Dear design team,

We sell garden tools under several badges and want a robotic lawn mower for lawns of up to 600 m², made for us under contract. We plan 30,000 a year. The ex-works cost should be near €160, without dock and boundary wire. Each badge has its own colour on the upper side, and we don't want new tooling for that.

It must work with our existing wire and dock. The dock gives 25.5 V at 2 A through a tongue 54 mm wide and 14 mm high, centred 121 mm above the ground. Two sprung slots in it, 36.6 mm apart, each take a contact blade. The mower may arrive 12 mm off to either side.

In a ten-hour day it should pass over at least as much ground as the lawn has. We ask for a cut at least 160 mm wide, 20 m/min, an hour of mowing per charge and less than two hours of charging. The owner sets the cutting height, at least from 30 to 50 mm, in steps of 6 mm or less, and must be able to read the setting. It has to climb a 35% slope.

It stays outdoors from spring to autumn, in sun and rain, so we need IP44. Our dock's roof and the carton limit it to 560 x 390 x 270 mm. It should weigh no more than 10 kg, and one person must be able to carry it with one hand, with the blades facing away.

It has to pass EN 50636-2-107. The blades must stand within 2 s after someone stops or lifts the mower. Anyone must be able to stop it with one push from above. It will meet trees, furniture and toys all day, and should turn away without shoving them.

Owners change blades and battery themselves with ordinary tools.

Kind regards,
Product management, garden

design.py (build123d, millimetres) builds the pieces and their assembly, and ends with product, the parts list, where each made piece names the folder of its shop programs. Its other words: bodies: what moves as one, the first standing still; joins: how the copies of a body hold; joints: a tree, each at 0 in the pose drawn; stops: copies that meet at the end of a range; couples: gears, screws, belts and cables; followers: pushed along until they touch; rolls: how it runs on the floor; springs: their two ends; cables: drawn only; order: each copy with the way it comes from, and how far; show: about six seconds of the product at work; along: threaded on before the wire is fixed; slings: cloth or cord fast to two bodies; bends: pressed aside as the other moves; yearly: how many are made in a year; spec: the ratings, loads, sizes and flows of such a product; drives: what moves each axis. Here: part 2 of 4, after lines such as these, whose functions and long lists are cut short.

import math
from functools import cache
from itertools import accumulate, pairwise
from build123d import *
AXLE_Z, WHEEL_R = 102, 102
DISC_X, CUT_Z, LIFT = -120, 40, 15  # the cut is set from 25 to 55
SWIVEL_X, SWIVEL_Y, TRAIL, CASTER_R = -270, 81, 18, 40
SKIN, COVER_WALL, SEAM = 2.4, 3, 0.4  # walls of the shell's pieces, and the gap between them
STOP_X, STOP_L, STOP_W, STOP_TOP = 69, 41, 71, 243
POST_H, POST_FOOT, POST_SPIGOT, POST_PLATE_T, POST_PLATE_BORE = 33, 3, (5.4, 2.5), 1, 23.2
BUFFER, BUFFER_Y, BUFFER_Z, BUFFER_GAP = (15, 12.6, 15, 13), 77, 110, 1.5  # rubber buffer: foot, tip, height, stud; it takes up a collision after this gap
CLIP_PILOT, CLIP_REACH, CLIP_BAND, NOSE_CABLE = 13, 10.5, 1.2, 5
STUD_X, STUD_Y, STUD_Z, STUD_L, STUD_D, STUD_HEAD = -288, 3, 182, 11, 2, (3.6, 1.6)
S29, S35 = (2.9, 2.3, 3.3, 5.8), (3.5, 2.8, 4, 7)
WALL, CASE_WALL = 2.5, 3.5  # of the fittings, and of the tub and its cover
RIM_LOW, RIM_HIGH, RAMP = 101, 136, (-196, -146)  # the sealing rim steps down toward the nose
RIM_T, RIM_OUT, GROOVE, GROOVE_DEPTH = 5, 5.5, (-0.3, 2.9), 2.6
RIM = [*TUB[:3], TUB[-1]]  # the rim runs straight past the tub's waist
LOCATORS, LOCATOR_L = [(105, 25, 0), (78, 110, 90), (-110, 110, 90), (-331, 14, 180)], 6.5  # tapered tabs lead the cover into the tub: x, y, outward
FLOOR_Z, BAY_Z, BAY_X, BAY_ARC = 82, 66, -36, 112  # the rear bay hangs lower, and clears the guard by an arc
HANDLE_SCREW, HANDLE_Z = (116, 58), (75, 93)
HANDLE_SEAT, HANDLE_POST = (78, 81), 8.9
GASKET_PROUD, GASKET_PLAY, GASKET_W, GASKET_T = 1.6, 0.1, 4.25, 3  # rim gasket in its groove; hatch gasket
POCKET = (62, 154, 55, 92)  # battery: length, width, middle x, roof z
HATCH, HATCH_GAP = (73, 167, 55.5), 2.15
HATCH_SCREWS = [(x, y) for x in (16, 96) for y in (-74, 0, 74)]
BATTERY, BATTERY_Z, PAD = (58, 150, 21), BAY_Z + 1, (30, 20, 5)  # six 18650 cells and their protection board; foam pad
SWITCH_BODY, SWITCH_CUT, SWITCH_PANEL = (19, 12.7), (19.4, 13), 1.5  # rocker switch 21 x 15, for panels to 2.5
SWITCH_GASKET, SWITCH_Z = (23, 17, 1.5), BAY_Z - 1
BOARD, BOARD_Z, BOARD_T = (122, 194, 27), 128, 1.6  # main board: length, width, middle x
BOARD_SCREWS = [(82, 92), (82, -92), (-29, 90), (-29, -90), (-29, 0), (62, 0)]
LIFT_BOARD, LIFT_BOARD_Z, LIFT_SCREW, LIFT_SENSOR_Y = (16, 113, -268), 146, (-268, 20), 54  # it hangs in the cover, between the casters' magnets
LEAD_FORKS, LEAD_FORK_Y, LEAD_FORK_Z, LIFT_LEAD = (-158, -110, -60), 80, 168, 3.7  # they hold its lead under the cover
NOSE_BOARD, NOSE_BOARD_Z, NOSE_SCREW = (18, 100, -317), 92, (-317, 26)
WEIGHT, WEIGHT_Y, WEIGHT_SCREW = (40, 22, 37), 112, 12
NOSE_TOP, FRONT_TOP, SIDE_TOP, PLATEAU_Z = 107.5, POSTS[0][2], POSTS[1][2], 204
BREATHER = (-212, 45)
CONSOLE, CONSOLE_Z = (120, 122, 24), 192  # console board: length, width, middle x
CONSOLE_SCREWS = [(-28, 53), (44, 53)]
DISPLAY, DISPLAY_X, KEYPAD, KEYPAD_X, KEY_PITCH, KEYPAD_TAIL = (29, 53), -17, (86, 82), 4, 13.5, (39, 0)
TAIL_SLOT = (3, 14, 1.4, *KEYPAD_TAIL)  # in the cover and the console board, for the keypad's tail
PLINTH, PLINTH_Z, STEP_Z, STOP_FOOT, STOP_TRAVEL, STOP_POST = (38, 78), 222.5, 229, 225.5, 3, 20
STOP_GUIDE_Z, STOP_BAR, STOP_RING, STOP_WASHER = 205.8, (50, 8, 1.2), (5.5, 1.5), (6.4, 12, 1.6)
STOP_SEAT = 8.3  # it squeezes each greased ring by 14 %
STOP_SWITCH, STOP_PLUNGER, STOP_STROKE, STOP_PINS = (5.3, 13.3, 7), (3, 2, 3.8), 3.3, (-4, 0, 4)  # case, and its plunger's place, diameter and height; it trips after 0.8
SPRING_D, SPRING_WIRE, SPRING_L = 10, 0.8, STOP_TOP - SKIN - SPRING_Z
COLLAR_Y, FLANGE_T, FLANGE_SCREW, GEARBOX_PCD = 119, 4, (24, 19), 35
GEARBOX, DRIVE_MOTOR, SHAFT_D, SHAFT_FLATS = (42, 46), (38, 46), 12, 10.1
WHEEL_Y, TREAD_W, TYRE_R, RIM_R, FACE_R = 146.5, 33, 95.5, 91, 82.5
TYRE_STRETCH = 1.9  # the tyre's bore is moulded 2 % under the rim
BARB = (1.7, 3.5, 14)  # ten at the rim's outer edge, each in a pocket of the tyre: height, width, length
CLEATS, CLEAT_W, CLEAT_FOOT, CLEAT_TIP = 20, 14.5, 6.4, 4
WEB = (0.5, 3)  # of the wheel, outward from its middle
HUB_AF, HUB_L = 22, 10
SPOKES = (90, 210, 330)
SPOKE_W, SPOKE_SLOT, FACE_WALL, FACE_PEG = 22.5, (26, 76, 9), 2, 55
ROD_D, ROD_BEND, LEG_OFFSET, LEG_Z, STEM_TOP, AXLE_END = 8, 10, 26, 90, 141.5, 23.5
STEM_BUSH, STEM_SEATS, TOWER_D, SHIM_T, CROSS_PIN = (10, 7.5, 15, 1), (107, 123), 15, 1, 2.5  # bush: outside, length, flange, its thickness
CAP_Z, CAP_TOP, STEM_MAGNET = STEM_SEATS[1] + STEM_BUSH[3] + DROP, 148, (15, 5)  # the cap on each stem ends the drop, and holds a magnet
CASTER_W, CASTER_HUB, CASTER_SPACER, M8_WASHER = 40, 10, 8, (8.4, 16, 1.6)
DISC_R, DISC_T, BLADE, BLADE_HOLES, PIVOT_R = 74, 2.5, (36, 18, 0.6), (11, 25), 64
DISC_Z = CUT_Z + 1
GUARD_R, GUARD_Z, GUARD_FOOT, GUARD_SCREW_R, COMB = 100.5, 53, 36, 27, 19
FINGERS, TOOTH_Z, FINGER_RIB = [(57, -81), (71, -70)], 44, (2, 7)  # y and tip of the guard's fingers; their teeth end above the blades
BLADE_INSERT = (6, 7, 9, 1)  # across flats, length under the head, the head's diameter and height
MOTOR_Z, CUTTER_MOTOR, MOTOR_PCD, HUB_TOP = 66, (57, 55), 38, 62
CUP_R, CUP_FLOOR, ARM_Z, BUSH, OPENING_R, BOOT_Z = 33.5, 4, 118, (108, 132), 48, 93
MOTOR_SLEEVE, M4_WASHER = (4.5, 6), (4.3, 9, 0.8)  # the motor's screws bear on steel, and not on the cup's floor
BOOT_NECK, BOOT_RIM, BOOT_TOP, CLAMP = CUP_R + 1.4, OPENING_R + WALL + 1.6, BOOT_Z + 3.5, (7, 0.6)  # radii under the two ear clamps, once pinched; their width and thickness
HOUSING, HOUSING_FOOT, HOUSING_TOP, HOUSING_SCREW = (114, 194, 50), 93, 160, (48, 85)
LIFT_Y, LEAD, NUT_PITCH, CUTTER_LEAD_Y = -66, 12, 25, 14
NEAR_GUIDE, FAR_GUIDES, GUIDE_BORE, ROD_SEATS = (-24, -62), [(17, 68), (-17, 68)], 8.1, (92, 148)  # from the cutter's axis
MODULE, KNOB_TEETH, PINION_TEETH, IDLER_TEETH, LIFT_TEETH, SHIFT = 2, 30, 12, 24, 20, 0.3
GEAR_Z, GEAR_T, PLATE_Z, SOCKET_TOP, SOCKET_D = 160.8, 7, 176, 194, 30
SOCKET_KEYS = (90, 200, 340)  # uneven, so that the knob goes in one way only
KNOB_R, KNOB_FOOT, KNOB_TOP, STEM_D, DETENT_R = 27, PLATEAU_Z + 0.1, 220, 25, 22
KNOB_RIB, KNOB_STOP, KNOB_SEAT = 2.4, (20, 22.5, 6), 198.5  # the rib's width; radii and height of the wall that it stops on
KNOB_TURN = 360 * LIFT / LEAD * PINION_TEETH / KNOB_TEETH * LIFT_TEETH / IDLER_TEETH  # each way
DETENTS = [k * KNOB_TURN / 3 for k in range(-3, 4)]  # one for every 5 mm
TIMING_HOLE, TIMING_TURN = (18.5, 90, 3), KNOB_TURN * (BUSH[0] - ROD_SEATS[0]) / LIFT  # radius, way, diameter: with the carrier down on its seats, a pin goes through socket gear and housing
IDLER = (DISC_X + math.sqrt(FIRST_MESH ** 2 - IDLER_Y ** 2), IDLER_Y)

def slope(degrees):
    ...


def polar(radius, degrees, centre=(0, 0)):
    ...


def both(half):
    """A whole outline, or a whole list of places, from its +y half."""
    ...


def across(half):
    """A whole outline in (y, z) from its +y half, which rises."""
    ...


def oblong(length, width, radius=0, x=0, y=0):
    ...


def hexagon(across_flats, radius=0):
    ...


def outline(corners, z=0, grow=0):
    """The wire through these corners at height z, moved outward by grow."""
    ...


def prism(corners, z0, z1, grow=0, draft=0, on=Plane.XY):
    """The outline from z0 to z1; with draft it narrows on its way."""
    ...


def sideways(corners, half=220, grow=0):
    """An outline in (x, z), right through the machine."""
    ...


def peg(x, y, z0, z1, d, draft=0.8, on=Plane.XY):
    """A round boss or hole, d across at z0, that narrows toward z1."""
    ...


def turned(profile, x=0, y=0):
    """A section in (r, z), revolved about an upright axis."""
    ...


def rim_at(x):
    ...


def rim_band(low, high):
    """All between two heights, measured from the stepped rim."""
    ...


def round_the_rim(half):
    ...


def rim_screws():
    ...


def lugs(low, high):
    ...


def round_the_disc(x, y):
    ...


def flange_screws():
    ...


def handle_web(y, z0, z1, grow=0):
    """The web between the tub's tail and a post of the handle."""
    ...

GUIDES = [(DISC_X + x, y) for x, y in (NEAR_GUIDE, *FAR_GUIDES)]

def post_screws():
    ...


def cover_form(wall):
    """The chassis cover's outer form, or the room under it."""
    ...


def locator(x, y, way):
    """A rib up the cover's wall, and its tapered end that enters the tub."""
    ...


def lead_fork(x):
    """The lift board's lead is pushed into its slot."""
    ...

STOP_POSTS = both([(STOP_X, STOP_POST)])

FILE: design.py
def make_chassis_cover():
    stem, (inner, outer, high) = STEM_D / 2, KNOB_STOP
    free = KNOB_TURN + math.degrees(math.asin(KNOB_RIB / 2 / inner))
    stop_wall = Rot(Z=free) * Solid.revolve(Plane.XZ.location * Face(outline([(inner, PLATEAU_Z), (outer, PLATEAU_Z), (outer - 0.1, PLATEAU_Z + high), (inner + 0.1, PLATEAU_Z + high)])), 360 - 2 * free, Axis.Z)
    ribs, tips = zip(*(locator(*spot) for spot in round_the_rim(LOCATORS)))
    with BuildPart() as room:
        add(cover_form(CASE_WALL))
        add([*ribs, *(lead_fork(x) for x in LEAD_FORKS), *(peg(x, y, LIFT_BOARD_Z + BOARD_T, FRONT_TOP, S29[3], -1) for x, y in both([LIFT_SCREW]))], mode=Mode.SUBTRACT)
        add([*(peg(x, y, z - 9, z, S29[3] + 0.6, -1) for x, y, z in post_screws()),
             *(peg(x, y, CONSOLE_Z + BOARD_T, PLATEAU_Z, S29[3], -1) for x, y in both(CONSOLE_SCREWS)),
             *(peg(x, y, STOP_GUIDE_Z, STEP_Z, 10, -1) for x, y in STOP_POSTS),
             peg(DISC_X, 0, KNOB_SEAT, PLATEAU_Z, 42, -20),
             peg(DISC_X, LIFT_Y - 17, GEAR_Z + GEAR_T + 0.6, SIDE_TOP, 5, -1)], mode=Mode.SUBTRACT)  # keeps the lift gear on its square
    with BuildPart() as cover:
        add(cover_form(0) & rim_band(0, 200))
        add(prism(both(RIM), RIM_LOW, RIM_HIGH + 3, RIM_OUT - 0.3) & rim_band(0, 2.8))
        add(lugs(0, 2.8))
        add([peg(x, y, rim_at(x) + 1, rim_at(x) + 11.5, S35[3] + 0.3, 1) for x, y, way in rim_screws()])
        add([Pos(DISC_X, 0) * stop_wall, *(peg(x, y, z, z + POST_SPIGOT[1], POST_SPIGOT[0]) for x, y, z in post_screws())])
        add(room.part, mode=Mode.SUBTRACT)
        add(list(tips))
        holes = [peg(x, y, rim_at(x), rim_at(x) + 9.3, S35[1]) for x, y, way in rim_screws()]
        holes += [peg(x, y, LIFT_BOARD_Z + BOARD_T, FRONT_TOP - 1.8, S29[1]) for x, y in both([LIFT_SCREW])]
        holes += [peg(x, y, z + POST_SPIGOT[1], z - 7, S29[1]) for x, y, z in post_screws()]
        holes += [peg(x, y, CONSOLE_Z + BOARD_T, PLATEAU_Z - 1.8, S29[1]) for x, y in both(CONSOLE_SCREWS)]
        holes += [turned([(0, STOP_GUIDE_Z), (2.8, STOP_GUIDE_Z), (3.03, STEP_Z - 2), (STOP_SEAT / 2, STEP_Z - 2), (STOP_SEAT / 2, STEP_Z), (0, STEP_Z)], x, y) for x, y in STOP_POSTS]  # with the seat of an O-ring
        holes += [turned([(0, KNOB_SEAT), (stem + 0.25, KNOB_SEAT), (stem + 0.3, PLATEAU_Z - 2.7), (stem + 1.65, PLATEAU_Z - 2.7), (stem + 1.65, PLATEAU_Z), (0, PLATEAU_Z)], DISC_X)]
        holes += [peg(*BREATHER, FRONT_TOP, FRONT_TOP - CASE_WALL, 12.4)]
        holes += [prism(shape, PLATEAU_Z, PLATEAU_Z - CASE_WALL, 0.3, 0.8) for shape in (oblong(*DISPLAY, 1, DISPLAY_X), oblong(*TAIL_SLOT))]
        holes += [Pos(DISC_X, 0) * Rot(Z=turn) * prism(oblong(4, 1.2, 0, KNOB_R + 3), PLATEAU_Z - 0.4, PLATEAU_Z) for turn in DETENTS]  # the height scale
        add(holes, mode=Mode.SUBTRACT)
    return cover.part


def make_handle():
    """Each arm has a socket for a post of the tub."""
    grip, (low, high), (head, seat) = [(137.5, 59, 11), (104.6, 68, 0), (104.6, 51, 0), (127, 49, 5)], HANDLE_Z, HANDLE_SEAT
    plan, post = [*grip, *((x, -y, r) for x, y, r in reversed(grip))], HANDLE_POST / 2 + 0.12
    ribs = [prism(oblong(14, 1.6, 0, 132, y), high + 1, low, 0, -0.6) for y in (-36, -12, 12, 36)]
    sockets = [peg(x, y, high + 1, low, 12.8, -0.6) for x, y in both([HANDLE_SCREW])]
    with BuildPart() as handle:
        add(prism(plan, high, low, 0, 1))
        add(prism(plan, high, low + WALL, -2.3, 1).cut(*ribs, *sockets), mode=Mode.SUBTRACT)
        add([turned([(0, low), (3.8, low), (3.7, head), (2, head), (2, seat), (post, seat), (post + (high - seat) * slope(1), high), (0, high)], x, y) for x, y in both([HANDLE_SCREW])], mode=Mode.SUBTRACT)
        add([handle_web(y, seat, high, 0.3) for x, y in both([HANDLE_SCREW])], mode=Mode.SUBTRACT)
    return handle.part


def make_battery_hatch():
    top = BAY_Z - HATCH_GAP
    with BuildPart() as hatch:
        with BuildSketch(Plane.XY.offset(top - WALL)):
            with Locations((HATCH[2], 0)):
                RectangleRounded(*HATCH[:2], 3)
            with Locations(*HATCH_SCREWS):
                Circle(5.5)
        extrude(amount=WALL)
        add([peg(x, y, top, BAY_Z, 6.4, 0) for x, y in HATCH_SCREWS])  # they limit the gasket's squeeze
        add(prism(oblong(*POCKET[:2], 4, POCKET[2]), top, BAY_Z + 7, -0.2, 1).cut(prism(oblong(*BATTERY[:2], 1, POCKET[2]), top, BAY_Z + 7, 0.1, -0.6)))  # cradle of the pack
        add([prism(oblong(50, 1.6, 0, POCKET[2], y), top, BATTERY_Z) for y in range(-60, 61, 30)])  # the pack lies on these
        add([peg(x, y, top - WALL, BAY_Z, S35[2], 0) for x, y in HATCH_SCREWS], mode=Mode.SUBTRACT)
        add([prism(oblong(length, width, 1, HATCH[2], y), top - WALL, top - WALL + 0.3) for length, width, y in ((46, 84, 27), (28, 40, -45))], mode=Mode.SUBTRACT)  # fields for the labels
    return hatch.part


def make_hatch_gasket():
    with BuildPart() as gasket:
        with BuildSketch():
            RectangleRounded(POCKET[0] + 2 * GASKET_W, POCKET[1] + 2 * GASKET_W, 5)
            RectangleRounded(POCKET[0], POCKET[1], 4, mode=Mode.SUBTRACT)
        extrude(amount=GASKET_T)
    return gasket.part


def make_switch_gasket():
    with BuildPart() as gasket:
        with BuildSketch():
            RectangleRounded(*SWITCH_GASKET[:2], 1)
            Rectangle(*SWITCH_BODY, mode=Mode.SUBTRACT)
        extrude(amount=SWITCH_GASKET[2])
    return gasket.part


def make_foam_pad():
    with BuildPart() as pad:
        with BuildSketch():
            RectangleRounded(*PAD[:2], 2)
        extrude(amount=PAD[2])
    return pad.part


def make_nose_weight():
    with BuildPart() as weight:
        with BuildSketch():
            RectangleRounded(*WEIGHT[:2], 3)
        extrude(amount=WEIGHT[2])
        add([turned([(0, 0), (2, 0), (2, 8), (1.65, 8), (1.65, 11), (0, 12)], x) for x in (WEIGHT_SCREW, -WEIGHT_SCREW)], mode=Mode.SUBTRACT)
    return weight.part


def make_stop_button():
    inner = STOP_TOP - SKIN
    with BuildPart() as button:
        add(prism(oblong(STOP_L, STOP_W, 8), STOP_FOOT, STOP_TOP, 0.3, 1))
        fillet(button.edges().group_by(Axis.Z)[-1], 2.5)
        add(prism(oblong(STOP_L, STOP_W, 8), STOP_FOOT, inner, -2.05, 0.7), mode=Mode.SUBTRACT)
        add([prism(oblong(5, 4, 0, 0, side * (STOP_W / 2 + 1.4)), STOP_FOOT, STOP_TOP + 1, 0, -1) for side in (1, -1)], mode=Mode.SUBTRACT)
        add([peg(0, y, STOP_GUIDE_Z, inner, 5.3, -0.55) for y in (STOP_POST, -STOP_POST)])  # long enough not to cock under a push on one end
        add([peg(0, y, STOP_GUIDE_Z, STOP_GUIDE_Z + 9.5, S29[1]) for y in (STOP_POST, -STOP_POST)], mode=Mode.SUBTRACT)
    return button.part


def make_stop_bar():
    """It ties the button's posts, keeps them in their guides and works the switch."""
    with BuildPart() as bar:
        with BuildSketch():
            RectangleRounded(*STOP_BAR[:2], 2)
            with GridLocations(2 * STOP_POST, 0, 2, 1):
                Circle(S29[2] / 2, mode=Mode.SUBTRACT)
        extrude(amount=STOP_BAR[2])
    return bar.part


def make_stop_spring():
    with BuildPart() as spring:
        with BuildSketch():
            Circle(SPRING_D / 2)
            Circle(SPRING_D / 2 - SPRING_WIRE, mode=Mode.SUBTRACT)
        extrude(amount=SPRING_L)
    return spring.part


def bare_board(size, screws, leads=(), slots=()):
    """A board about its middle; the holes for screws and leads, and the slots, are given as they lie in the machine."""
    with BuildPart() as board:
        with BuildSketch():
            RectangleRounded(*size[:2], 3)
        extrude(amount=BOARD_T)
        add([peg(x - size[2], y, 0, BOARD_T, d, 0) for spots, d in ((screws, 3.2), (leads, 1.3)) for x, y in spots] + [Pos(-size[2], 0) * prism(slot, 0, BOARD_T) for slot in slots], mode=Mode.SUBTRACT)
    return board.part


def make_main_board():
    return bare_board(BOARD, BOARD_SCREWS)


def make_console_board():
    return bare_board(CONSOLE, both(CONSOLE_SCREWS), [(STOP_X, y - STOP_PLUNGER[0]) for y in STOP_PINS], [oblong(*TAIL_SLOT)])


def make_coil_board():
    return bare_board(NOSE_BOARD, both([NOSE_SCREW]))


def make_lift_board():
    return bare_board(LIFT_BOARD, both([LIFT_SCREW]))


# ---------------------------------------------------------------- wheels (z points outward along the axle)

def make_motor_flange():
    """Carries the gearmotor, a bearing 6901, a shaft seal 12 x 22 x 7 and an O-ring 44 x 2."""
    with BuildPart() as flange:
        add(prism(oblong(60, 54, 7), 0, FLANGE_T, 0, 1))
        add(peg(0, 0, FLANGE_T, 16.5, 28.8, 1))
        add(turned([(0, 0), (12.3, 0), (12, 0.5), (12, 2), (11.97, 2), (11.97, 8), (10.3, 8), (10.3, 9.5), (10.95, 9.5), (10.95, 16), (11.4, 16.5), (0, 16.5)]), mode=Mode.SUBTRACT)
        add(turned([(21.7, 0), (24.4, 0), (24.4, 1.5), (21.7, 1.5)]), mode=Mode.SUBTRACT)
        add([*(peg(u, v, FLANGE_T, 0, S35[2] + 0.1) for u, v in flange_screws()), *(peg(*polar(GEARBOX_PCD / 2, 90 * k), FLANGE_T, 0, 3.4) for k in range(4))], mode=Mode.SUBTRACT)
    return flange.part


def shaft_end(z0, z1, grow=0, draft=0):
    """The section of the wheel shaft's end: round, with two flats."""
    return peg(0, 0, z0, z1, SHAFT_D + 2 * grow, draft) & prism(oblong(20, SHAFT_FLATS), z0, z1, grow, draft)


def make_wheel_hub():
    with BuildPart() as hub:
        add(prism(hexagon(HUB_AF, 2), 0, HUB_L, 0, 1))
        add(shaft_end(0, HUB_L, 0.17, 0.7), mode=Mode.SUBTRACT)
    return hub.part


RIM_EDGE, RIM_SEAT = TREAD_W / 2 - 3, RIM_R + 0.3
BARB_Z = RIM_EDGE - BARB[1]


def tyre_keys(grow):
    return [Rot(Z=36 * k) * prism(oblong(4, 4, 0, RIM_R - 0.5), BARB_Z, -TREAD_W / 2, grow, 0.6) for k in range(10)]


def tyre_barbs(radius, grow):
    """They stand on this radius, between the keys, and keep the tyre from walking off outward."""
    height, width, length = BARB
    barb = turned([(radius - 2, BARB_Z), (radius + height, BARB_Z), (radius + height - 0.05, BARB_Z + 1.2), (radius - 0.6, RIM_EDGE - 0.2), (radius - 2, RIM_EDGE - 0.2)]) & prism(oblong(12, length, 0, radius), BARB_Z, RIM_EDGE, grow, 1)
    return [Rot(Z=36 * k + 18) * barb for k in range(10)]


def make_wheel():
    low, high, (back, front) = -TREAD_W / 2, RIM_EDGE, WEB
    with BuildPart() as wheel:
        add(turned([(6.3, back), (FACE_R + 2.6, back), (FACE_R + 2.9, high - 2.5), (RIM_R - 3, high - 2.5), (RIM_R - 2.4, low), (RIM_R, low), (RIM_SEAT, BARB_Z), (RIM_R, high),
                    (FACE_R + 0.5, high), (FACE_R + 0.3, front), (6.3, front)]))
        add([*tyre_keys(0), *tyre_barbs(RIM_SEAT, 0)])
        add(prism(hexagon(HUB_AF, 2), back - HUB_L + 1, back, 2.5, -1))
        add([Rot(Z=30 * k + 15) * prism(oblong(FACE_R - 12, 1.6, 0, FACE_R / 2 + 7), back - 7, back, 0, -0.8) for k in range(12)])
        add(prism(hexagon(HUB_AF, 2), back - HUB_L, back, 0.1, 1), mode=Mode.SUBTRACT)
        add([peg(*polar(FACE_PEG, 120 * k + 30), back, front, 4.3, 0) for k in range(3)], mode=Mode.SUBTRACT)
    return wheel.part


def make_tyre():
    half, bore = TREAD_W / 2, RIM_R - TYRE_STRETCH
    cleat = [(TYRE_R - 1.5, CLEAT_FOOT / 2), (TYRE_R - 1.5, -CLEAT_FOOT / 2), (WHEEL_R, -CLEAT_TIP / 2, 0.8), (WHEEL_R, CLEAT_TIP / 2, 0.8)]
    with BuildPart() as tyre:
        add(turned([(RIM_R + 0.1, -half), (TYRE_R - 0.5, -half, 1.5), (TYRE_R, 0), (TYRE_R - 0.5, half, 2), (FACE_R + 0.3, half), (FACE_R + 0.3, RIM_EDGE), (bore, RIM_EDGE), (bore + 0.3, -RIM_EDGE)]))
        add([Rot(Z=360 / CLEATS * (k + (row > 0) / 2)) * prism(cleat, 0, row * CLEAT_W, 0, 1) for k in range(CLEATS) for row in (1, -1)])  # two staggered rows
        add([*tyre_keys(0.05), *tyre_barbs(bore, 0.05)], mode=Mode.SUBTRACT)
    return tyre.part


def face_form(wall):
    """The wheel face's outer form, or the room behind it: a dish, and three split spokes under a shallow dome."""
    floor, back, rim = WEB[1] + FACE_WALL - wall, WEB[1] - bool(wall), FACE_R - wall

    def star(width, web, z1, draft):
        corners = [corner for way in SPOKES for corner in (polar(width, way - 90, polar(90, way)), polar(width, way + 90, polar(90, way)), (*polar(width / math.sin(math.radians(60)), way + 60), web))]
        return prism(corners, back + 0.5, z1, -wall / math.cos(math.radians(draft)), draft)

    dome = turned([(0, back), (rim, back), (rim - 0.2, 15.5 - wall), (46, 24.5 - wall, 130), (0, 17.5 - wall)])
    slots = [Rot(Z=way) * prism([(SPOKE_SLOT[0] + 2, -SPOKE_SLOT[2] / 2 + 1, 1), (SPOKE_SLOT[1] - 2, -SPOKE_SLOT[2] / 2 - 1, 1), (SPOKE_SLOT[1] - 2, SPOKE_SLOT[2] / 2 + 1, 1), (SPOKE_SLOT[0] + 2, SPOKE_SLOT[2] / 2 - 1, 1)], floor, 26, wall, -9) for way in SPOKES]
    dish = turned([(0, back), (rim, back), (rim - 0.2, 14.5 - wall), (78.5 + wall / 2, 14.5 - wall), (76.5 + wall, 11 - wall), (74 + wall / 2, 10.5 - wall), (70 + wall / 2, floor), (0, floor)])
    spokes = Compound([star(SPOKE_W, 24, 26, 8).fuse(star(SPOKE_W - 1, 90, 15 - wall, 35))]) & dome
    return dish.fuse(*spokes.solids()).cut(*slots, peg(0, 0, floor, 26, 26 + 2 * wall, -3))


def make_wheel_face():
    with BuildPart() as face:
        add(face_form(0))
        add(face_form(FACE_WALL), mode=Mode.SUBTRACT)
        add([peg(*polar(FACE_PEG, 120 * k + 30), WEB[1], WEB[0], 4, 0) for k in range(3)])
        Hole(SHAFT_D / 2 + 0.3)
    return face.part


# ---------------------------------------------------------------- casters

def leg_path(side):
    """Corners of the bent rod, from the top of the stem to the end of the axle. The leg passes the wheel on this side."""
    return [(0, 0, STEM_TOP), (0, 0, LEG_Z), (0, side * LEG_OFFSET, LEG_Z), (TRAIL, side * LEG_OFFSET, CASTER_R), (TRAIL, -side * AXLE_END, CASTER_R)]


THRUST_Z = STEM_SEATS[0] - STEM_BUSH[3] - M8_WASHER[2]  # the nose's weight goes through the lower bush's flange and a washer into a cross pin
STEM_PIN_Z, CAP_PIN_Z, AXLE_PIN = THRUST_Z - CROSS_PIN / 2, (CAP_Z + STEM_TOP) / 2, CASTER_HUB + SHIM_T + CROSS_PIN / 2


def caster_leg(side):
    with BuildPart() as leg:
        with BuildLine() as path:
            FilletPolyline(*leg_path(side), radius=ROD_BEND)
        with BuildSketch(Plane.XY.offset(STEM_TOP)):
            Circle(ROD_D / 2)
        sweep(path=path.line)
        chamfer(leg.faces().filter_by(GeomType.PLANE).edges(), 0.5)
        add([peg(0, STEM_PIN_Z, -6, 6, CROSS_PIN, 0, on=Plane.XZ), peg(0, CAP_PIN_Z, -6, 6, CROSS_PIN, 0, on=Plane.YZ), peg(TRAIL, side * AXLE_PIN, CASTER_R - 6, CASTER_R + 6, CROSS_PIN, 0)], mode=Mode.SUBTRACT)
    return leg.part


def make_left_caster_leg():
    return caster_leg(1)


def make_right_caster_leg():
    return caster_leg(-1)


def make_stem_cap(pin_hole=True):
    """Pinned on the stem. When the caster drops, its magnet sinks away from the lift board's sensor."""
    rod, magnet, floor = ROD_D / 2, STEM_MAGNET[0] / 2, CAP_TOP - STEM_MAGNET[1]
    with BuildPart() as cap:
        add(turned([(0, STEM_TOP), (rod + 0.05, STEM_TOP), (rod + 0.12, CAP_Z + 0.4), (rod + 0.5, CAP_Z), (6.3, CAP_Z), (6.4, floor - 2), (magnet + 2, floor - 2), (magnet + 1.9, CAP_TOP), (magnet + 0.1, CAP_TOP), (magnet + 0.05, floor), (0, floor)]))
        if pin_hole:
            add(peg(0, CAP_PIN_Z, -8, 8, CROSS_PIN, 0, on=Plane.YZ), mode=Mode.SUBTRACT)
    return cap.part


def make_caster_wheel_half():
    """Two are hot-plate welded rim to rim, on a mandrel through their seats; each holds a bearing 698."""
    side, seat = CASTER_W / 2, CASTER_HUB - 6
    section = [(CASTER_R, 0), (CASTER_R - 0.3, 7, 30), (CASTER_R - 3.5, side, 5), (28, side, 1), (26.5, 13), (10, 13), (9.51, CASTER_HUB), (9.45, seat), (8.4, seat), (8.3, 0), (11.8, 0), (12, 10.5),
               (28.5, 10.5), (30, side - WALL), (CASTER_R - 5.5, side - WALL, 2.5), (CASTER_R - 2.8, 6.8, 27), (CASTER_R - WALL, 0)]
    with BuildPart() as half:
        add(turned(section))
        add([Rot(Z=72 * k) * prism(oblong(16, 2, 0, 20), 13, 16) for k in range(5)])
    return half.part


# ---------------------------------------------------------------- cutter (about its own axis, at the middle height)

BLADE_WAYS, BLADE_SEAT = (180, 60, 300), CUT_Z + BLADE[2] / 2 + 0.1


def make_disc():
    """The blades' inserts go in from above, so that their heads carry the blades."""
    top, pad, (flats, length) = DISC_Z + DISC_T, BLADE_SEAT, BLADE_INSERT[:2]
    with BuildPart() as disc:
        add(turned([(2.2, pad), (10.5, pad), (11, DISC_Z), (DISC_R, DISC_Z), (DISC_R - 0.1, top + 3.5), (DISC_R - 2.2, top + 3.5), (DISC_R - 2.3, top), (2.2, top)]))
        add([Rot(Z=way) * prism(oblong(30, 34, 0, PIVOT_R + 1), pad, DISC_Z) & peg(0, 0, pad, DISC_Z, 2 * DISC_R - 1, 0) for way in BLADE_WAYS])
        add([prism(hexagon(HUB_AF), top, top + 6.5, 2.6, 1), *(peg(*polar(PIVOT_R, way), top, pad + length, 12, 1) for way in BLADE_WAYS)])
        add([Rot(Z=60 * k) * prism(oblong(DISC_R - 15, 1.6, 0, DISC_R / 2 + 6.5), top, top + 3) for k in range(6)])
        add([prism(hexagon(HUB_AF), top, top + 7, 0.05, -0.8), *(Pos(*polar(PIVOT_R, way)) * prism(hexagon(flats), pad, pad + length, -0.04) for way in BLADE_WAYS)], mode=Mode.SUBTRACT)
        add([peg(*polar(PIVOT_R + 1, way + 60), DISC_Z, DISC_Z + 0.8, 5, 30) for way in BLADE_WAYS], mode=Mode.SUBTRACT)
    return disc.part

BEVEL, LAND, BLADE_BORE, BLADE_CORNER = 20, 0.1, 6, 0.5


def make_blade():
    """The pivot hole is the origin. Both long edges cut."""
    length, width, thick = BLADE
    run = (thick - LAND) / slope(BEVEL)
    with BuildPart() as blade:
        with BuildSketch(Plane.YZ.offset(-BLADE_HOLES[0])):
            Polygon((-width / 2, 0), (width / 2, 0), (width / 2, LAND), (width / 2 - run, thick), (run - width / 2, thick), (-width / 2, LAND), align=None)
        extrude(amount=length)
        with Locations((0, 0), (BLADE_HOLES[1] - BLADE_HOLES[0], 0)):
            Hole(BLADE_BORE / 2)
        add(prism(oblong(length, width, BLADE_CORNER, length / 2 - BLADE_HOLES[0]), 0, thick), mode=Mode.INTERSECT)
    return blade.part


DISC_HUB_L, DISC_HUB_HEX, DISC_HUB_D, KEYWAY = HUB_TOP - DISC_Z - DISC_T, 8, 20, (2, 5)


def make_disc_hub():
    with BuildPart() as hub:
        add(prism(hexagon(HUB_AF), 0, DISC_HUB_HEX))
        add(turned([(0, DISC_HUB_HEX), (DISC_HUB_D / 2, DISC_HUB_HEX), (DISC_HUB_D / 2, DISC_HUB_L - 0.5), (DISC_HUB_D / 2 - 0.5, DISC_HUB_L), (0, DISC_HUB_L)]))
        add(turned([(0, 0), (4, 0), (4, DISC_HUB_L - 0.4), (4.4, DISC_HUB_L), (0, DISC_HUB_L)]), mode=Mode.SUBTRACT)
        add(prism(oblong(KEYWAY[1], KEYWAY[0], 0, KEYWAY[1] / 2), 0, DISC_HUB_L), mode=Mode.SUBTRACT)  # for a key DIN 6885 2 x 2
    return hub.part


def make_guard():
    top, flare = GUARD_Z + WALL, 3.5
    fingers, (rib, rise) = [(side * y, tip) for y, tip in FINGERS for side in (1, -1)], FINGER_RIB
    with BuildPart() as guard:
        add(turned([(15, top), (15, GUARD_Z), (GUARD_R - 2.2, GUARD_Z), (GUARD_R + flare - WALL, GUARD_FOOT), (GUARD_R + flare, GUARD_FOOT), (GUARD_R - 0.3, top, 3)]))
        front = prism(oblong(100, 240, 0, -106), GUARD_FOOT - 1, top + 1, 0, -1).fuse(prism(oblong(60, 160, 0, -58), GUARD_Z - 1, top + 1) & peg(0, 0, GUARD_Z - 1, top + 1, 2 * GUARD_R - 12, 0))
        add(front.cut(peg(0, 0, GUARD_FOOT - 1, top + 1, 2 * DISC_R + 4, 0)), mode=Mode.SUBTRACT)  # open toward the grass
        add([prism(oblong(50, 6.5, 3, tip + 25, y), GUARD_Z, top) for y, tip in fingers])
        add([prism(oblong(5, 3, 1, tip + 3.5, y), GUARD_Z, TOOTH_Z, 0, 1) for y, tip in fingers])
        add([prism(oblong(200, rib, 0, 0, y), top, top + rise, 0, 1) & sideways([(tip + 2, top), (50, top), (0, top + rise), (tip + 14, top + rise), (tip + 2.1, top + 3)]) for y, tip in fingers])
        add(turned([(CUP_R - 0.55, top), (CUP_R + 1.4, top), (CUP_R + 1.3, top + 2.5), (CUP_R - 0.1, top + 2.5), (CUP_R - 0.5, top + 2)]))  # centres it on the carrier's cup
        add([Rot(Z=5 * (k - COMB // 2)) * prism(oblong(14, 4.6, 0, GUARD_R), GUARD_FOOT - 1, GUARD_FOOT + 10, 0, 2) for k in range(COMB)], mode=Mode.SUBTRACT)  # the clippings leave through this comb
        with PolarLocations(GUARD_SCREW_R, 3):
            Hole(S35[2] / 2)
    return guard.part


def make_motor_carrier():
    """The bush beside the lift screw guides it; the two far bushes are slots, and only keep it from turning."""
    foot, floor, middle = GUARD_Z + WALL, MOTOR_Z - CUP_FLOOR, sum(BUSH) / 2
    nut_screws = [(x, LIFT_Y) for x in (NUT_PITCH / 2, -NUT_PITCH / 2)]
    with BuildPart() as carrier:
        add(prism([(38, 0, 60), (26, 77, 9), (-26, 77, 9), (-38, 0, 60), (-33, LIFT_Y - 17, 16), (22, LIFT_Y - 17, 16)], ARM_Z - 3, ARM_Z))
        add([peg(0, 0, ARM_Z - 3, foot, 2 * CUP_R, 0.7), *(peg(x, y, ARM_Z - 3, end, 13.4, 1) for x, y in (NEAR_GUIDE, *FAR_GUIDES) for end in BUSH), *(peg(x, y, ARM_Z - 3, ARM_Z - 8, S29[3], 1) for x, y in nut_screws)])
        add([prism(oblong(2, length, 0, x, y), ARM_Z, ARM_Z + 8, 0, 1) for x, y, length in ((17, 46, 34), (-17, 46, 34), (19, -52, 50), (NEAR_GUIDE[0], -40, 34))])
        add([Rot(Z=30 * k + 15) * prism(oblong(4, 1.6, 0, CUP_R + 0.5), BOOT_TOP, ARM_Z - 3, 0, -0.6) for k in range(12)])  # the boot's neck is pushed up to these ribs
        bosses = [peg(*polar(GUARD_SCREW_R, 120 * k), foot, floor + 1, S35[3] + 0.6, -1) for k in range(3)]
        add([peg(0, 0, MOTOR_Z, ARM_Z + 9, 2 * CUP_R - 6.2, -0.7), peg(0, 0, foot, floor, 2 * CUP_R - 6.4, 1).cut(*bosses), peg(0, 0, MOTOR_Z, floor, 22.3)], mode=Mode.SUBTRACT)
        holes = [*(peg(*polar(GUARD_SCREW_R, 120 * k), foot, foot + 7.6, S35[1]) for k in range(3)), *(peg(*polar(MOTOR_PCD / 2, 90 * k + 45), floor, MOTOR_Z, MOTOR_SLEEVE[1] - 0.08, 0) for k in range(4))]
        holes += [turned([(22.7, MOTOR_Z - 1.5), (25.4, MOTOR_Z - 1.5), (25.4, MOTOR_Z), (22.7, MOTOR_Z)])]  # for an O-ring 46 x 2
        holes += [peg(*NEAR_GUIDE, *BUSH, GUIDE_BORE, 0)]
        holes += [Pos(x, y) * Rot(Z=math.degrees(math.atan2(y - NEAR_GUIDE[1], x - NEAR_GUIDE[0]))) * prism(oblong(9.6, 8.4, 4), middle, end, 0, -1) for x, y in FAR_GUIDES for end in BUSH]
        holes += [peg(0, LIFT_Y, ARM_Z - 3, ARM_Z, 18.3, 0), *(peg(x, y, ARM_Z, ARM_Z - 8, S29[1]) for x, y in nut_screws)]
        add(holes, mode=Mode.SUBTRACT)
    return carrier.part


def make_boot():
    """A rolling fold between the carrier's cup and the collar in the tub's floor; an ear clamp holds it on each."""
    cup, collar, fold = CUP_R - 0.5, OPENING_R + WALL - 0.2, 72
    section = [(cup, BOOT_TOP), (cup, BOOT_Z - 6), (cup + 1, BOOT_Z - 8), (cup + 1.3, fold, 6), (OPENING_R - 1, fold, 6), (OPENING_R - 0.6, BOOT_Z), (collar, BOOT_Z), (collar, FLOOR_Z + CASE_WALL), (BOOT_RIM, FLOOR_Z + CASE_WALL),
               (BOOT_RIM, BOOT_Z + 1.3, 1.5), (OPENING_R - 1.7, BOOT_Z + 1.3, 1.5), (OPENING_R - 2.1, fold + 1.1, 4.9), (cup + 2.4, fold + 1.1, 4.9), (BOOT_NECK, BOOT_Z + 1.6), (BOOT_NECK + 0.9, BOOT_Z + 1.6), (BOOT_NECK + 0.8, BOOT_TOP)]
    with BuildPart() as boot:
        add(turned(section))
    return boot.part


# ---------------------------------------------------------------- height adjuster

def plate_posts():
    return round_the_disc(IDLER[0] - DISC_X, -IDLER[1])


def make_height_housing():
    roof_z = HOUSING_TOP - WALL
    with BuildPart() as room:
        add(prism(oblong(*HOUSING, DISC_X), HOUSING_FOOT, roof_z, -WALL, 1))
        add([peg(x, y, ROD_SEATS[1], HOUSING_TOP, 12.5, -1) for x, y in GUIDES] + [peg(DISC_X, LIFT_Y, roof_z - 3, HOUSING_TOP, 13, -1)], mode=Mode.SUBTRACT)
    with BuildPart() as housing:
        add(prism(oblong(*HOUSING, DISC_X), HOUSING_FOOT, HOUSING_TOP, 0, 1))
        add([peg(x, y, HOUSING_FOOT, HOUSING_FOOT + WALL, 13, 0) for x, y in round_the_disc(*HOUSING_SCREW)])
        add([peg(x, y, HOUSING_TOP, PLATE_Z, 8, 0.6) for x, y in plate_posts()] + [peg(DISC_X, 0, HOUSING_TOP, GEAR_Z + 8, 16, 0.6)])
        add([peg(x, y, HOUSING_TOP, GEAR_Z, d, 0) for x, y, d in ((*IDLER, 13), (DISC_X, 0, 21), (DISC_X, LIFT_Y, 13))])  # the gears run on these
        add([peg(x, y, HOUSING_TOP, HOUSING_TOP + 5, 11, 3) for x, y in GUIDES[1:]])
        add(room.part, mode=Mode.SUBTRACT)
        holes = [peg(x, y, HOUSING_FOOT, HOUSING_FOOT + WALL, S35[2], 0) for x, y in round_the_disc(*HOUSING_SCREW)]
        holes += [peg(x, y, PLATE_Z, HOUSING_TOP + 2, S29[1]) for x, y in plate_posts()]
        holes += [turned([(0, ROD_SEATS[1]), (4.4, ROD_SEATS[1]), (4.16, ROD_SEATS[1] + 0.6), (4.08, roof_z - 1), (0, roof_z - 1)], x, y) for x, y in GUIDES]
        holes += [peg(x, y, roof_z - 1, HOUSING_TOP + 2.8, 6.4, 1.5) for x, y in GUIDES[1:]]
        holes += [peg(DISC_X, LIFT_Y, roof_z - 3, GEAR_Z, 8.4, 0.6), peg(DISC_X, 0, roof_z, GEAR_Z + 5.5, 11, 1), peg(*polar(*TIMING_HOLE[:2], (DISC_X, 0)), roof_z, HOUSING_TOP, TIMING_HOLE[2], 0)]
        holes += [prism(oblong(12, 14, 0, DISC_X + HOUSING[0] / 2 - 2, CUTTER_LEAD_Y), HOUSING_FOOT, HOUSING_TOP - 8, 0, 2)]  # for the cutter's cable
        add(holes, mode=Mode.SUBTRACT)
    return housing.part


def teeth(count, z0, z1, shift=0):
    """A spur gear of 20 degrees pressure angle with a tooth on +x."""
    pitch, angle, backlash = MODULE * count / 2, math.radians(20), 0.15 * MODULE
    base, root, tip = pitch * math.cos(angle), pitch + MODULE * (shift - 1.25), pitch + MODULE * (shift + 1)

    def involute(radius):
        return math.tan(turn := math.acos(min(base / radius, 1))) - turn

    def half(radius):
        return math.degrees((MODULE * (math.pi / 2 + 2 * shift * math.tan(angle)) - backlash / 2) / (2 * pitch) + involute(pitch) - involute(radius))

    radii = [root, (max(root, base) + pitch) / 2, pitch, (pitch + tip) / 2, tip]
    edges = []
    for middle in (360 * k / count for k in range(count)):
        rise, fall = ([Vector(*polar(r, middle + side * half(r)), z0) for r in radii[::-side]] for side in (-1, 1))
        gap = [Vector(*polar(root, middle + turn), z0) for turn in (180 / count, 360 / count - half(root))]
        edges += [Edge.make_spline(rise), Edge.make_line(rise[-1], fall[0]), Edge.make_spline(fall), Edge.make_three_point_arc(fall[-1], *gap)]
    return Solid.extrude(Face(Wire(edges)), (0, 0, z1 - z0))


def ring(inner, outer, z0, z1):
    """A groove or tube between two radii at z0, with draft toward z1."""
    lean = abs(z1 - z0) * slope(1)
    return turned([(inner, z0), (outer, z0), (outer - lean, z1), (inner + lean, z1)])


def make_socket_gear():
    top = PLATE_Z - 0.4
    with BuildPart() as gear:
        add(teeth(KNOB_TEETH, top - GEAR_T, top, -SHIFT))
        add(peg(0, 0, top - GEAR_T, top - WALL, 49.5, 1), mode=Mode.SUBTRACT)
        add([ring(8.1, 10.6, top - WALL, GEAR_Z), turned([(STEM_D / 2 + 0.2, top), (SOCKET_D / 2 + 0.1, top), (SOCKET_D / 2 - 0.1, SOCKET_TOP), (STEM_D / 2 + 0.4, SOCKET_TOP)])])
        key = across([(1.5, top), (1.35, SOCKET_TOP - 5), (0.3, SOCKET_TOP - 2)])  # pointed, to find the knob's slots
        add([Rot(Z=way) * (prism(oblong(3.4, 4, 0, STEM_D / 2 - 0.3), top, SOCKET_TOP, 0, 0.6) & prism(key, 0, SOCKET_D, on=Plane.YZ)) for way in SOCKET_KEYS])
        add(peg(*polar(TIMING_HOLE[0], TIMING_HOLE[1] - TIMING_TURN), top - WALL, top, TIMING_HOLE[2], 0), mode=Mode.SUBTRACT)
        add([peg(*polar(DETENT_R, turn), top, top - 0.8, 2.4, 45) for turn in DETENTS], mode=Mode.SUBTRACT)
    return gear.part


def make_idler():
    top = PLATE_Z - 0.4
    with BuildPart() as idler:
        add([teeth(IDLER_TEETH, GEAR_Z, GEAR_Z + GEAR_T), teeth(PINION_TEETH, GEAR_Z + GEAR_T, top, SHIFT)])
        add([ring(6.3, 19.3, GEAR_Z, GEAR_Z + GEAR_T - WALL), ring(6.2, 8.4, top, GEAR_Z + GEAR_T), peg(0, 0, GEAR_Z, top, 8.3, 0.6)], mode=Mode.SUBTRACT)
    return idler.part


SQUARE = 5.6


def make_lift_gear():
    top = GEAR_Z + GEAR_T
    with BuildPart() as gear:
        add(teeth(LIFT_TEETH, GEAR_Z, top))
        add(ring(6, 15.2, top, GEAR_Z + WALL).cut(*(Rot(Z=90 * k) * prism(oblong(34, 1.6), top + 1, GEAR_Z, 0, -1) for k in range(2))), mode=Mode.SUBTRACT)
        add(prism(oblong(SQUARE, SQUARE), GEAR_Z, top, 0.06), mode=Mode.SUBTRACT)
    return gear.part


def make_socket_plate():
    with BuildPart() as plate:
        with BuildSketch(Plane.XY.offset(PLATE_Z)):
            RectangleRounded(68, 77, 7)
        extrude(amount=WALL)
        add([peg(0, 0, PLATE_Z + WALL, PLATE_Z + 8, SOCKET_D + 5.5, 1), peg(DETENT_R, 0, PLATE_Z + WALL, PLATE_Z + 10, 10, 1)])
        add([peg(0, 0, PLATE_Z, PLATE_Z + 10, SOCKET_D + 0.7, 0.6), peg(DETENT_R, 0, PLATE_Z + 10, PLATE_Z, 5, 0)], mode=Mode.SUBTRACT)
        add([peg(x - DISC_X, y, PLATE_Z, PLATE_Z + WALL, S29[2], 0) for x, y in plate_posts()], mode=Mode.SUBTRACT)
    return plate.part


def make_height_knob():
    """Its skirt rests on the chassis cover, and a rib under its pointer ends the turn there, so that no gear takes the hand's force."""
    foot, stem, skirt, inner = PLATE_Z + 2, STEM_D / 2, KNOB_FOOT, KNOB_TOP - 2.2
    section = [(stem - 2.2, foot), (stem - 1.1, foot), (stem - 0.15, foot + 2), (stem + 0.09, skirt), (stem + 1.6, skirt), (stem + 1.75, inner), (KNOB_R - 2.6, inner), (KNOB_R - 2.2, skirt), (KNOB_R, skirt),
               (KNOB_R - 0.4, KNOB_TOP, 2), (0, KNOB_TOP), (0, inner), (stem - 2.6, inner)]
    with BuildPart() as knob:
        add(turned(section))
        add([peg(*polar(KNOB_R - 0.6, 30 * k + 15), skirt, KNOB_TOP - 2.2, 3, 1) for k in range(12)])  # grip
        add(prism([(KNOB_R + 1.5, 0), (KNOB_R - 1.5, 2.5), (KNOB_R - 1.5, -2.5)], skirt, skirt + 3))  # pointer
        add(prism(oblong(12, KNOB_RIB - 0.14, 0, stem + 7), skirt + 0.5, inner, 0, -0.55))
        add([Rot(Z=way) * prism(across([(3.8, foot), (1.8, foot + 3.5), (1.65, SOCKET_TOP - 1.5)]), stem - 4, stem + 2, on=Plane.YZ) for way in SOCKET_KEYS], mode=Mode.SUBTRACT)  # flared slots
    return knob.part


# ---------------------------------------------------------------- bought parts

def tube(bore, outside, z0, z1):
    return turned([(bore / 2, z0), (outside / 2, z0), (outside / 2, z1), (bore / 2, z1)])


def cross_recess(top, width):
    return [Rot(Z=90 * k) * sideways([(width / 2, top), (-width / 2, top), (-0.5, top - width / 2), (0.5, top - width / 2)], 0.35) for k in range(2)]


def make_pan_screw(d, length, head, height, tip):
    """tip: the length of the point."""
    with BuildPart() as screw:
        add(turned([(0, -length), (max(d / 2 - tip, d / 10), -length), (d / 2, tip - length), (d / 2, 0), (head / 2, 0), (head / 2, height * 0.5), (head * 0.32, height), (0, height)]))
        add(cross_recess(height, head / 2), mode=Mode.SUBTRACT)
    return screw.part


def make_button_screw(length):
    with BuildPart() as screw:
        add(turned([(0, -length), (1.55, -length), (2, 0.45 - length), (2, 0), (3.8, 0), (3.8, 0.35), (3.45, 0.9), (1.6, 2.2), (0, 2.2)]))
        add(prism(hexagon(2.5), 0.9, 2.2), mode=Mode.SUBTRACT)
    return screw.part


def make_hexagon_screw(length):
    """ISO 4017 M4."""
    with BuildPart() as screw:
        add([turned([(0, -length), (1.55, -length), (2, 0.45 - length), (2, 0), (0, 0)]), prism(hexagon(7), 0, 2.8) & turned([(0, 0), (4.2, 0), (4.2, 2.4), (3.5, 2.8), (0, 2.8)])])
    return screw.part


def make_insert(flats, length, head=0, high=0, floor=0):
    """A brass hexagon, tapped M4; a head stands on its top, or a floor shuts its foot."""
    with BuildPart() as insert:
        add(prism(hexagon(flats), 0, length))
        if head:
            add(peg(0, 0, length, length + high, head, 0))
        add(peg(0, 0, floor, length + high, 4, 0), mode=Mode.SUBTRACT)
    return insert.part


SHOULDER = BLADE[2] + 0.3


def make_blade_screw():
    with BuildPart() as screw:
        add(turned([(0, -5.5), (1.6, -5.5), (2, -5.1), (2, 0), (2.8, 0), (2.8, SHOULDER), (4.75, SHOULDER), (4.75, SHOULDER + 1), (3.6, SHOULDER + 1.8), (0, SHOULDER + 1.8)]))
        add(cross_recess(SHOULDER + 1.8, 4.4), mode=Mode.SUBTRACT)
    return screw.part


def make_nut(d, flats, height, collar=0):
    with BuildPart() as nut:
        add(prism(hexagon(flats), 0, height))
        add(turned([(0, 0), (flats / 2, 0), (flats * 0.6, flats * 0.06), (flats * 0.6, height - flats * 0.06), (flats / 2, height), (0, height)]), mode=Mode.INTERSECT)
        if collar:
            add(peg(0, 0, height, height + collar, flats * 0.94, 20))
        Hole(d / 2)
    return nut.part


def make_cap_nut():
    """DIN 986 M10: a nylon ring under its cap locks it."""
    body = make_nut(10, 17, 8)
    with BuildPart() as nut:
        add([body, turned([(5, 8), (8, 8), (8, 18.1, 7.5), (0, 18.1), (0, 15), (5, 15)])])
    return nut.part


def make_push_ring():
    """A toothed spring washer for a plain shaft of 25; its rim lies on z = 0, and its teeth point to +z."""
    with BuildPart() as washer:
        add(turned([(20.65, 0), (20.65, 0.4), (16.2, 0.4), (STEM_D / 2 - 0.02, 3.2), (STEM_D / 2 - 0.02, 2.7), (16, 0)]))
        add([Rot(Z=60 * k) * prism(oblong(7, 2, 0, STEM_D / 2), 0, 4) for k in range(6)], mode=Mode.SUBTRACT)
    return washer.part


def make_ear_clamp(radius):
    """A stepless band, drawn pinched shut on a rubber of this radius."""
    width, thick = CLAMP
    with BuildPart() as clamp:
        add([tube(2 * radius, 2 * (radius + thick), 0, width), prism(oblong(3.6, 7, 1, radius + 2), 0, width)])
        add(prism(oblong(2.2, 7 - 2 * thick, 0.4, radius + 2.1), 0, width), mode=Mode.SUBTRACT)
    return clamp.part


def make_axle_cap():
    """A dome over a toothed spring washer, whose rim lies on z = 0."""
    with BuildPart() as cap:
        add(turned([(8, 0), (8, 2.2), (5, 6.3, 6), (0, 6.3), (0, 5.9), (4.8, 5.9, 5.6), (7.6, 2.1), (7.6, 0.25), (ROD_D / 2 - 0.12, 1.4), (ROD_D / 2 - 0.12, 1.1), (7.3, 0)]))
        add([Rot(Z=60 * k) * prism(oblong(3.4, 0.8, 0, ROD_D / 2 + 1), 0, 1.6) for k in range(6)], mode=Mode.SUBTRACT)
    return cap.part


def make_stem_bush():
    """Its flange stands on z = 0."""
    outside, length, flange, thick = STEM_BUSH
    bore = ROD_D / 2 + 0.03
    with BuildPart() as bush:
        add(turned([(bore, thick - length), (outside / 2 - 0.45, thick - length), (outside / 2, thick - length + 0.8), (outside / 2, 0), (flange / 2, 0), (flange / 2, thick), (bore + 0.3, thick), (bore, thick - 0.3)]))
    return bush.part


# A buffer is seated on z = 0, with its stud along +z.
def make_buffer():
    foot, tip, height, stud = BUFFER
    with BuildPart() as rubber:
        add(turned([(0, -height), (tip / 2, -height, 0.9), (foot / 2, 0), (foot / 2 - 1, 0), (foot / 2 - 1, -1.5), (0, -1.5)]))
    return rubber.part


def make_buffer_stud():
    foot, tip, height, stud = BUFFER
    with BuildPart() as steel:
        add(turned([(0, -1.5), (foot / 2 - 1, -1.5), (foot / 2 - 1, 0), (2, 0), (2, stud - 0.4), (1.6, stud), (0, stud)]))
    return steel.part


def make_cable_clip():
    """A P-clip on z = 0, about its screw; the cable runs along y, on the side of +x."""
    bore, band = NOSE_CABLE / 2, CLIP_BAND
    with BuildPart() as clip:
        add([prism([(CLIP_REACH, 5), (-5, 5, 4), (-5, -5, 4), (CLIP_REACH, -5)], 0, 2 * band), peg(CLIP_REACH, bore + band, -5, 5, 2 * (bore + band), 0, on=Plane.XZ)])
        add([peg(CLIP_REACH, bore + band, -5, 5, 2 * bore, 0, on=Plane.XZ), peg(0, 0, 0, 2 * band, 4.4, 0)], mode=Mode.SUBTRACT)
    return clip.part


RING_TERMINAL = (0.75, 15, 4.3)  # thickness, reach from the screw, sleeve


def make_ring_terminal():
    """It lies on z = 0, and its core leaves along +x."""
    thick, reach, sleeve = RING_TERMINAL
    with BuildPart() as terminal:
        add([peg(0, 0, 0, thick, 5.7, 0), prism(oblong(6, 2.8, 0, 3), 0, thick), peg(0, sleeve / 2 + 0.05, 5, reach, sleeve, 0, on=Plane.YZ)])
        add([peg(0, 0, 0, thick, 3.2, 0), peg(0, sleeve / 2 + 0.05, 6, reach, 1.8, 0, on=Plane.YZ)], mode=Mode.SUBTRACT)
    return terminal.part


SPRING_WASHER = (6.2, 1.3, 0.8)  # DIN 127 B M3: outside, width and thickness of its section


def make_spring_washer():
    """Drawn pressed flat on z = 0; it is twice as high when free. It keeps a charging contact tight as the port's wall creeps"""
    outside, width, thick = SPRING_WASHER
    with BuildPart() as washer:
        add(tube(outside - 2 * width, outside, 0, thick))
        with Locations(Location((outside / 2, 0, thick / 2), (30, 0, 0))):  # the slanting split
            Box(outside / 2, 0.25, 4 * thick, mode=Mode.SUBTRACT)
    return washer.part


STUD_SOCKET = (4, 9)  # how far it goes over the stud, and its length


def make_stud_socket():
    """A slit spring socket on the stud's end at z = 0; its core is crimped in below."""
    grip, length = STUD_SOCKET
    with BuildPart() as socket:
        add(turned([(STUD_D / 2 - 0.02, grip), (STUD_D / 2 - 0.02, -0.5), (0, -0.5), (0, -1.2), (0.7, -1.2), (0.7, grip - length), (1.4, grip - length), (1.4, grip)]))
        add([Rot(Z=90 * k) * prism(oblong(4, 0.3), 0, grip) for k in range(2)], mode=Mode.SUBTRACT)
    return socket.part


# Connector M8 A: the socket's flange is seated on z = 0, and the plug's cable leaves along +x. The contacts are left out
SOCKET_FACE, SOCKET_TAIL, PLUG_REACH, PLUG_TURN, PLUG_ARM = 8, 10, 6.5, 19, 24


def make_nose_socket():
    with BuildPart() as socket:
        add(turned([(0, -SOCKET_TAIL), (2.5, -SOCKET_TAIL), (2.5, -7), (5, -7), (5, -2), (6.5, -2), (6.5, 0), (5, 0), (5, SOCKET_FACE - 0.4), (4.6, SOCKET_FACE), (4, SOCKET_FACE), (4, 1), (2.7, 1), (2.7, 7.5), (0, 7.5)]))
    return socket.part


def make_nose_plug():
    with BuildPart() as plug:
        add(turned([(2.8, 0), (3.6, 0), (4, 0.4), (4, PLUG_REACH), (5, PLUG_REACH), (5, 11), (6.25, 11), (6.25, PLUG_TURN + 6.25, 6), (0, PLUG_TURN + 6.25), (0, 7), (2.8, 7)]))
        add([peg(0, PLUG_TURN, 0, PLUG_ARM - 10, 12, 0, on=Plane.YZ), peg(0, PLUG_TURN, PLUG_ARM - 10, PLUG_ARM, 10.9, 0, on=Plane.YZ)])
        add(peg(0, PLUG_TURN, PLUG_ARM - 12, PLUG_ARM, NOSE_CABLE, 0, on=Plane.YZ), mode=Mode.SUBTRACT)
    return plug.part


def make_ring(bore, outside, height):
    """A washer, a shim, a sleeve or one ring of a bearing."""
    with BuildPart() as part:
        add(tube(bore, outside, 0, height))
    return part.part


def make_rod(d, length, bevel):
    """A dowel pin or a disc magnet."""
    with BuildPart() as rod:
        Cylinder(d / 2, length, align=(Align.CENTER, Align.CENTER, Align.MIN))
        chamfer(rod.edges().filter_by(GeomType.CIRCLE), bevel)
    return rod.part


def make_o_ring(bore, cord):
    with BuildPart() as seal:
        Torus((bore + cord) / 2, cord / 2)
    return seal.part


def make_spring_pin():
    with BuildPart() as pin:
        Cylinder(CROSS_PIN / 2, 12)
        chamfer(pin.edges().filter_by(GeomType.CIRCLE), 0.3)
        Hole(CROSS_PIN / 2 - 0.5)
        add(prism(oblong(0.3, CROSS_PIN, 0, 0, -CROSS_PIN / 2), -6, 6), mode=Mode.SUBTRACT)
    return pin.part


def make_shaft_seal():
    """12 x 22 x 7; its closed side lies on z = 0."""
    with BuildPart() as seal:
        add(turned([(10.65, 0), (11, 0.7), (11, 6.3), (10.65, 7), (9.6, 7), (9.6, 2), (8.1, 2), (7.8, 3), (8.6, 4.6), (8.5, 6.2), (7.6, 6.6), (6, 5), (7.4, 2), (7.5, 0)]))
    return seal.part


def make_breather():
    with BuildPart() as breather:
        add([turned([(3, -10), (6, -10), (6, 2.5), (7.5, 2.5), (7.5, 5.7, 1), (0, 5.7), (0, 3), (3, 3)]), prism(hexagon(16), 0, 2.5).cut(peg(0, 0, 0, 2.5, 6, 0))])
    return breather.part


def make_main_switch():
    with BuildPart() as switch:
        add([prism(oblong(21, 15), 0, 2), prism(oblong(*SWITCH_BODY), -11, 0), sideways([(-8.3, 2), (8.3, 2), (8.3, 5), (0, 3.3), (-8.3, 3)], 5)])
        add([prism(oblong(0.8, 4.8, 0, x), -17, -11) for x in (3.5, -3.5)])
        add([sideways([(side * x, z) for x, z in ((7.8, 0), (9.5, 0), (9.5, -1), (8.7, -1), (8.7, -9.5), (7.8, -9.5))], 6.4) for side in (1, -1)], mode=Mode.SUBTRACT)
        add([sideways([(side * x, z) for x, z in ((9.4, -2.5), (10.1, -2.5), (9.4, -8))], 4) for side in (1, -1)])  # its spring legs catch behind the panel
    return switch.part


# The stop switch stands on z = 0, with its plunger on the z axis.
def make_stop_switch():
    (width, length, height), (offset, d, proud) = STOP_SWITCH, STOP_PLUNGER
    with BuildPart() as case:
        add(prism(oblong(width, length, 0.5, 0, -offset), 0, height))
        add(peg(0, 0, height, height - STOP_STROKE - 2.2, d + 0.1, 0), mode=Mode.SUBTRACT)
    return case.part


def make_stop_plunger():
    height, (offset, d, proud) = STOP_SWITCH[2], STOP_PLUNGER
    with BuildPart() as plunger:
        add(turned([(0, height - 2), (d / 2, height - 2), (d / 2, height + proud, 0.6), (0, height + proud)]))
    return plunger.part


def make_stop_terminals():
    with BuildPart() as pins:
        add([prism(oblong(0.5, 0.9, 0, 0, y - STOP_PLUNGER[0]), -3.5, 0) for y in STOP_PINS])
    return pins.part


BALL_PLUNGER_D = 5  # thread, M
BALL_PLUNGER_L = 12  # body length, without the nose
BALL_PLUNGER_NOSE = 3  # ball diameter
BALL_PLUNGER_S = 0.9  # stroke; the nose stands out as far
BALL_PLUNGER_SLOT = 0.8  # screwdriver slot's width; 0 with a hexagon socket
BALL_PLUNGER_HEX = 0  # hexagon socket across flats; 0 with a slot
BALL_PLUNGER_DEEP = 0.9  # depth of the slot or socket


def make_ball_plunger_body():
    r = BALL_PLUNGER_NOSE / 2
    lip = 0.12 * r
    mouth = math.sqrt(r * r - max(0, r - BALL_PLUNGER_S - lip) ** 2) + 0.02
    with BuildPart() as body:
        with Locations((0, 0, -BALL_PLUNGER_L / 2)):
            Cylinder(BALL_PLUNGER_D / 2, BALL_PLUNGER_L)
        chamfer(body.edges().filter_by(GeomType.CIRCLE), 0.08 * BALL_PLUNGER_D)
        with Locations((0, 0, -lip / 2)):
            Cylinder(mouth, lip, mode=Mode.SUBTRACT)  # rolled in, keeps the ball
        with Locations((0, 0, -lip - 0.3 * BALL_PLUNGER_L)):
            Cylinder(r + 0.05, 0.6 * BALL_PLUNGER_L, mode=Mode.SUBTRACT)  # room for the spring
        if BALL_PLUNGER_SLOT:
            with Locations((0, 0, BALL_PLUNGER_DEEP / 2 - BALL_PLUNGER_L)):
                Box(2 * BALL_PLUNGER_D, BALL_PLUNGER_SLOT, BALL_PLUNGER_DEEP, mode=Mode.SUBTRACT)
        else:
            with BuildSketch(Plane.XY.offset(-BALL_PLUNGER_L)):
                RegularPolygon(BALL_PLUNGER_HEX / 2, 6, major_radius=False)
            extrude(amount=BALL_PLUNGER_DEEP, mode=Mode.SUBTRACT)
    return body.part


def make_ball_plunger_ball():
    with BuildPart() as ball:
        with Locations((0, 0, BALL_PLUNGER_S - BALL_PLUNGER_NOSE / 2)):
            Sphere(BALL_PLUNGER_NOSE / 2)
    return ball.part


PARALLEL_KEY_B = 2  # width
PARALLEL_KEY_H = 2  # height
PARALLEL_KEY_L = 10  # length over the round ends
PARALLEL_KEY_CHAMFER = 0.2  # chamfer of the long edges


def make_parallel_key_key():
    with BuildPart() as key:
        with BuildSketch():
            SlotOverall(PARALLEL_KEY_L, PARALLEL_KEY_B)
        extrude(amount=PARALLEL_KEY_H)
        chamfer(key.faces().sort_by(Axis.Z)[0].edges() + key.faces().sort_by(Axis.Z)[-1].edges(), PARALLEL_KEY_CHAMFER)
    return key.part


# The gearmotor's face is z = 0. Its lead leaves the end cap along the axis, so that it passes the tub's collar ahead of the motor.
GEARMOTOR_L, GEARMOTOR_LEAD, REDUCTION = GEARBOX[1] + DRIVE_MOTOR[1], -11, 100
HUB_Y = WHEEL_Y + WEB[0] - HUB_L
WASHER_Y = WHEEL_Y + WEB[1] + FACE_WALL  # the wheel nut draws its washer onto the end of the flats, and not onto the plastic
SHAFT_STEPS = (HUB_Y - COLLAR_Y, WASHER_Y - COLLAR_Y, 47)  # ends of the bearing seat, the flats and the M10 thread


def make_gearmotor_case():
    box, can, joint = GEARBOX[0] / 2, DRIVE_MOTOR[0] / 2, -GEARBOX[1]
    outside = [(6.1, 0), (9, 0), (9, 2), (11.95, 2), (11.95, 0), (box, 0), (box, joint), (can, joint), (can, -GEARMOTOR_L, 1.5), (0, -GEARMOTOR_L)]
    inside = [(0, 2 - GEARMOTOR_L), (2.05, 2 - GEARMOTOR_L), (2.05, 7 - GEARMOTOR_L), (9.4, 7 - GEARMOTOR_L), (9.4, joint - 7), (2.05, joint - 7), (2.05, joint + 2), (box - 4, joint + 2), (box - 4, -10), (6.1, -10)]
    with BuildPart() as case:
        add(turned([*outside, *inside]))
        add(peg(GEARMOTOR_LEAD, 0, -GEARMOTOR_L, -GEARMOTOR_L - 1, 8, 0))
        add([peg(*polar(GEARBOX_PCD / 2, 90 * k), 0, -6, 3, 0) for k in range(4)], mode=Mode.SUBTRACT)
    return case.part


def make_gearmotor_rotor():
    joint, end = -GEARBOX[1], 2.1 - GEARMOTOR_L
    with BuildPart() as rotor:
        add(turned([(0, end), (2, end), (2, end + 5.1), (9, end + 5.1), (9, joint - 7.2), (2, joint - 7.2), (2, joint + 2.2), (3.5, joint + 2.2), (3.5, joint + 9), (0, joint + 9)]))
    return rotor.part


def make_gearmotor_output():
    seat, flats, end = SHAFT_STEPS
    with BuildPart() as output:
        add(turned([(0, 9.2 - GEARBOX[1]), (16.5, 9.2 - GEARBOX[1]), (16.5, -10.1), (SHAFT_D / 2, -10.1), (SHAFT_D / 2, seat), (5, seat), (5, end - 0.8), (4.2, end), (0, end)]))
        add(shaft_end(seat, flats))
    return output.part
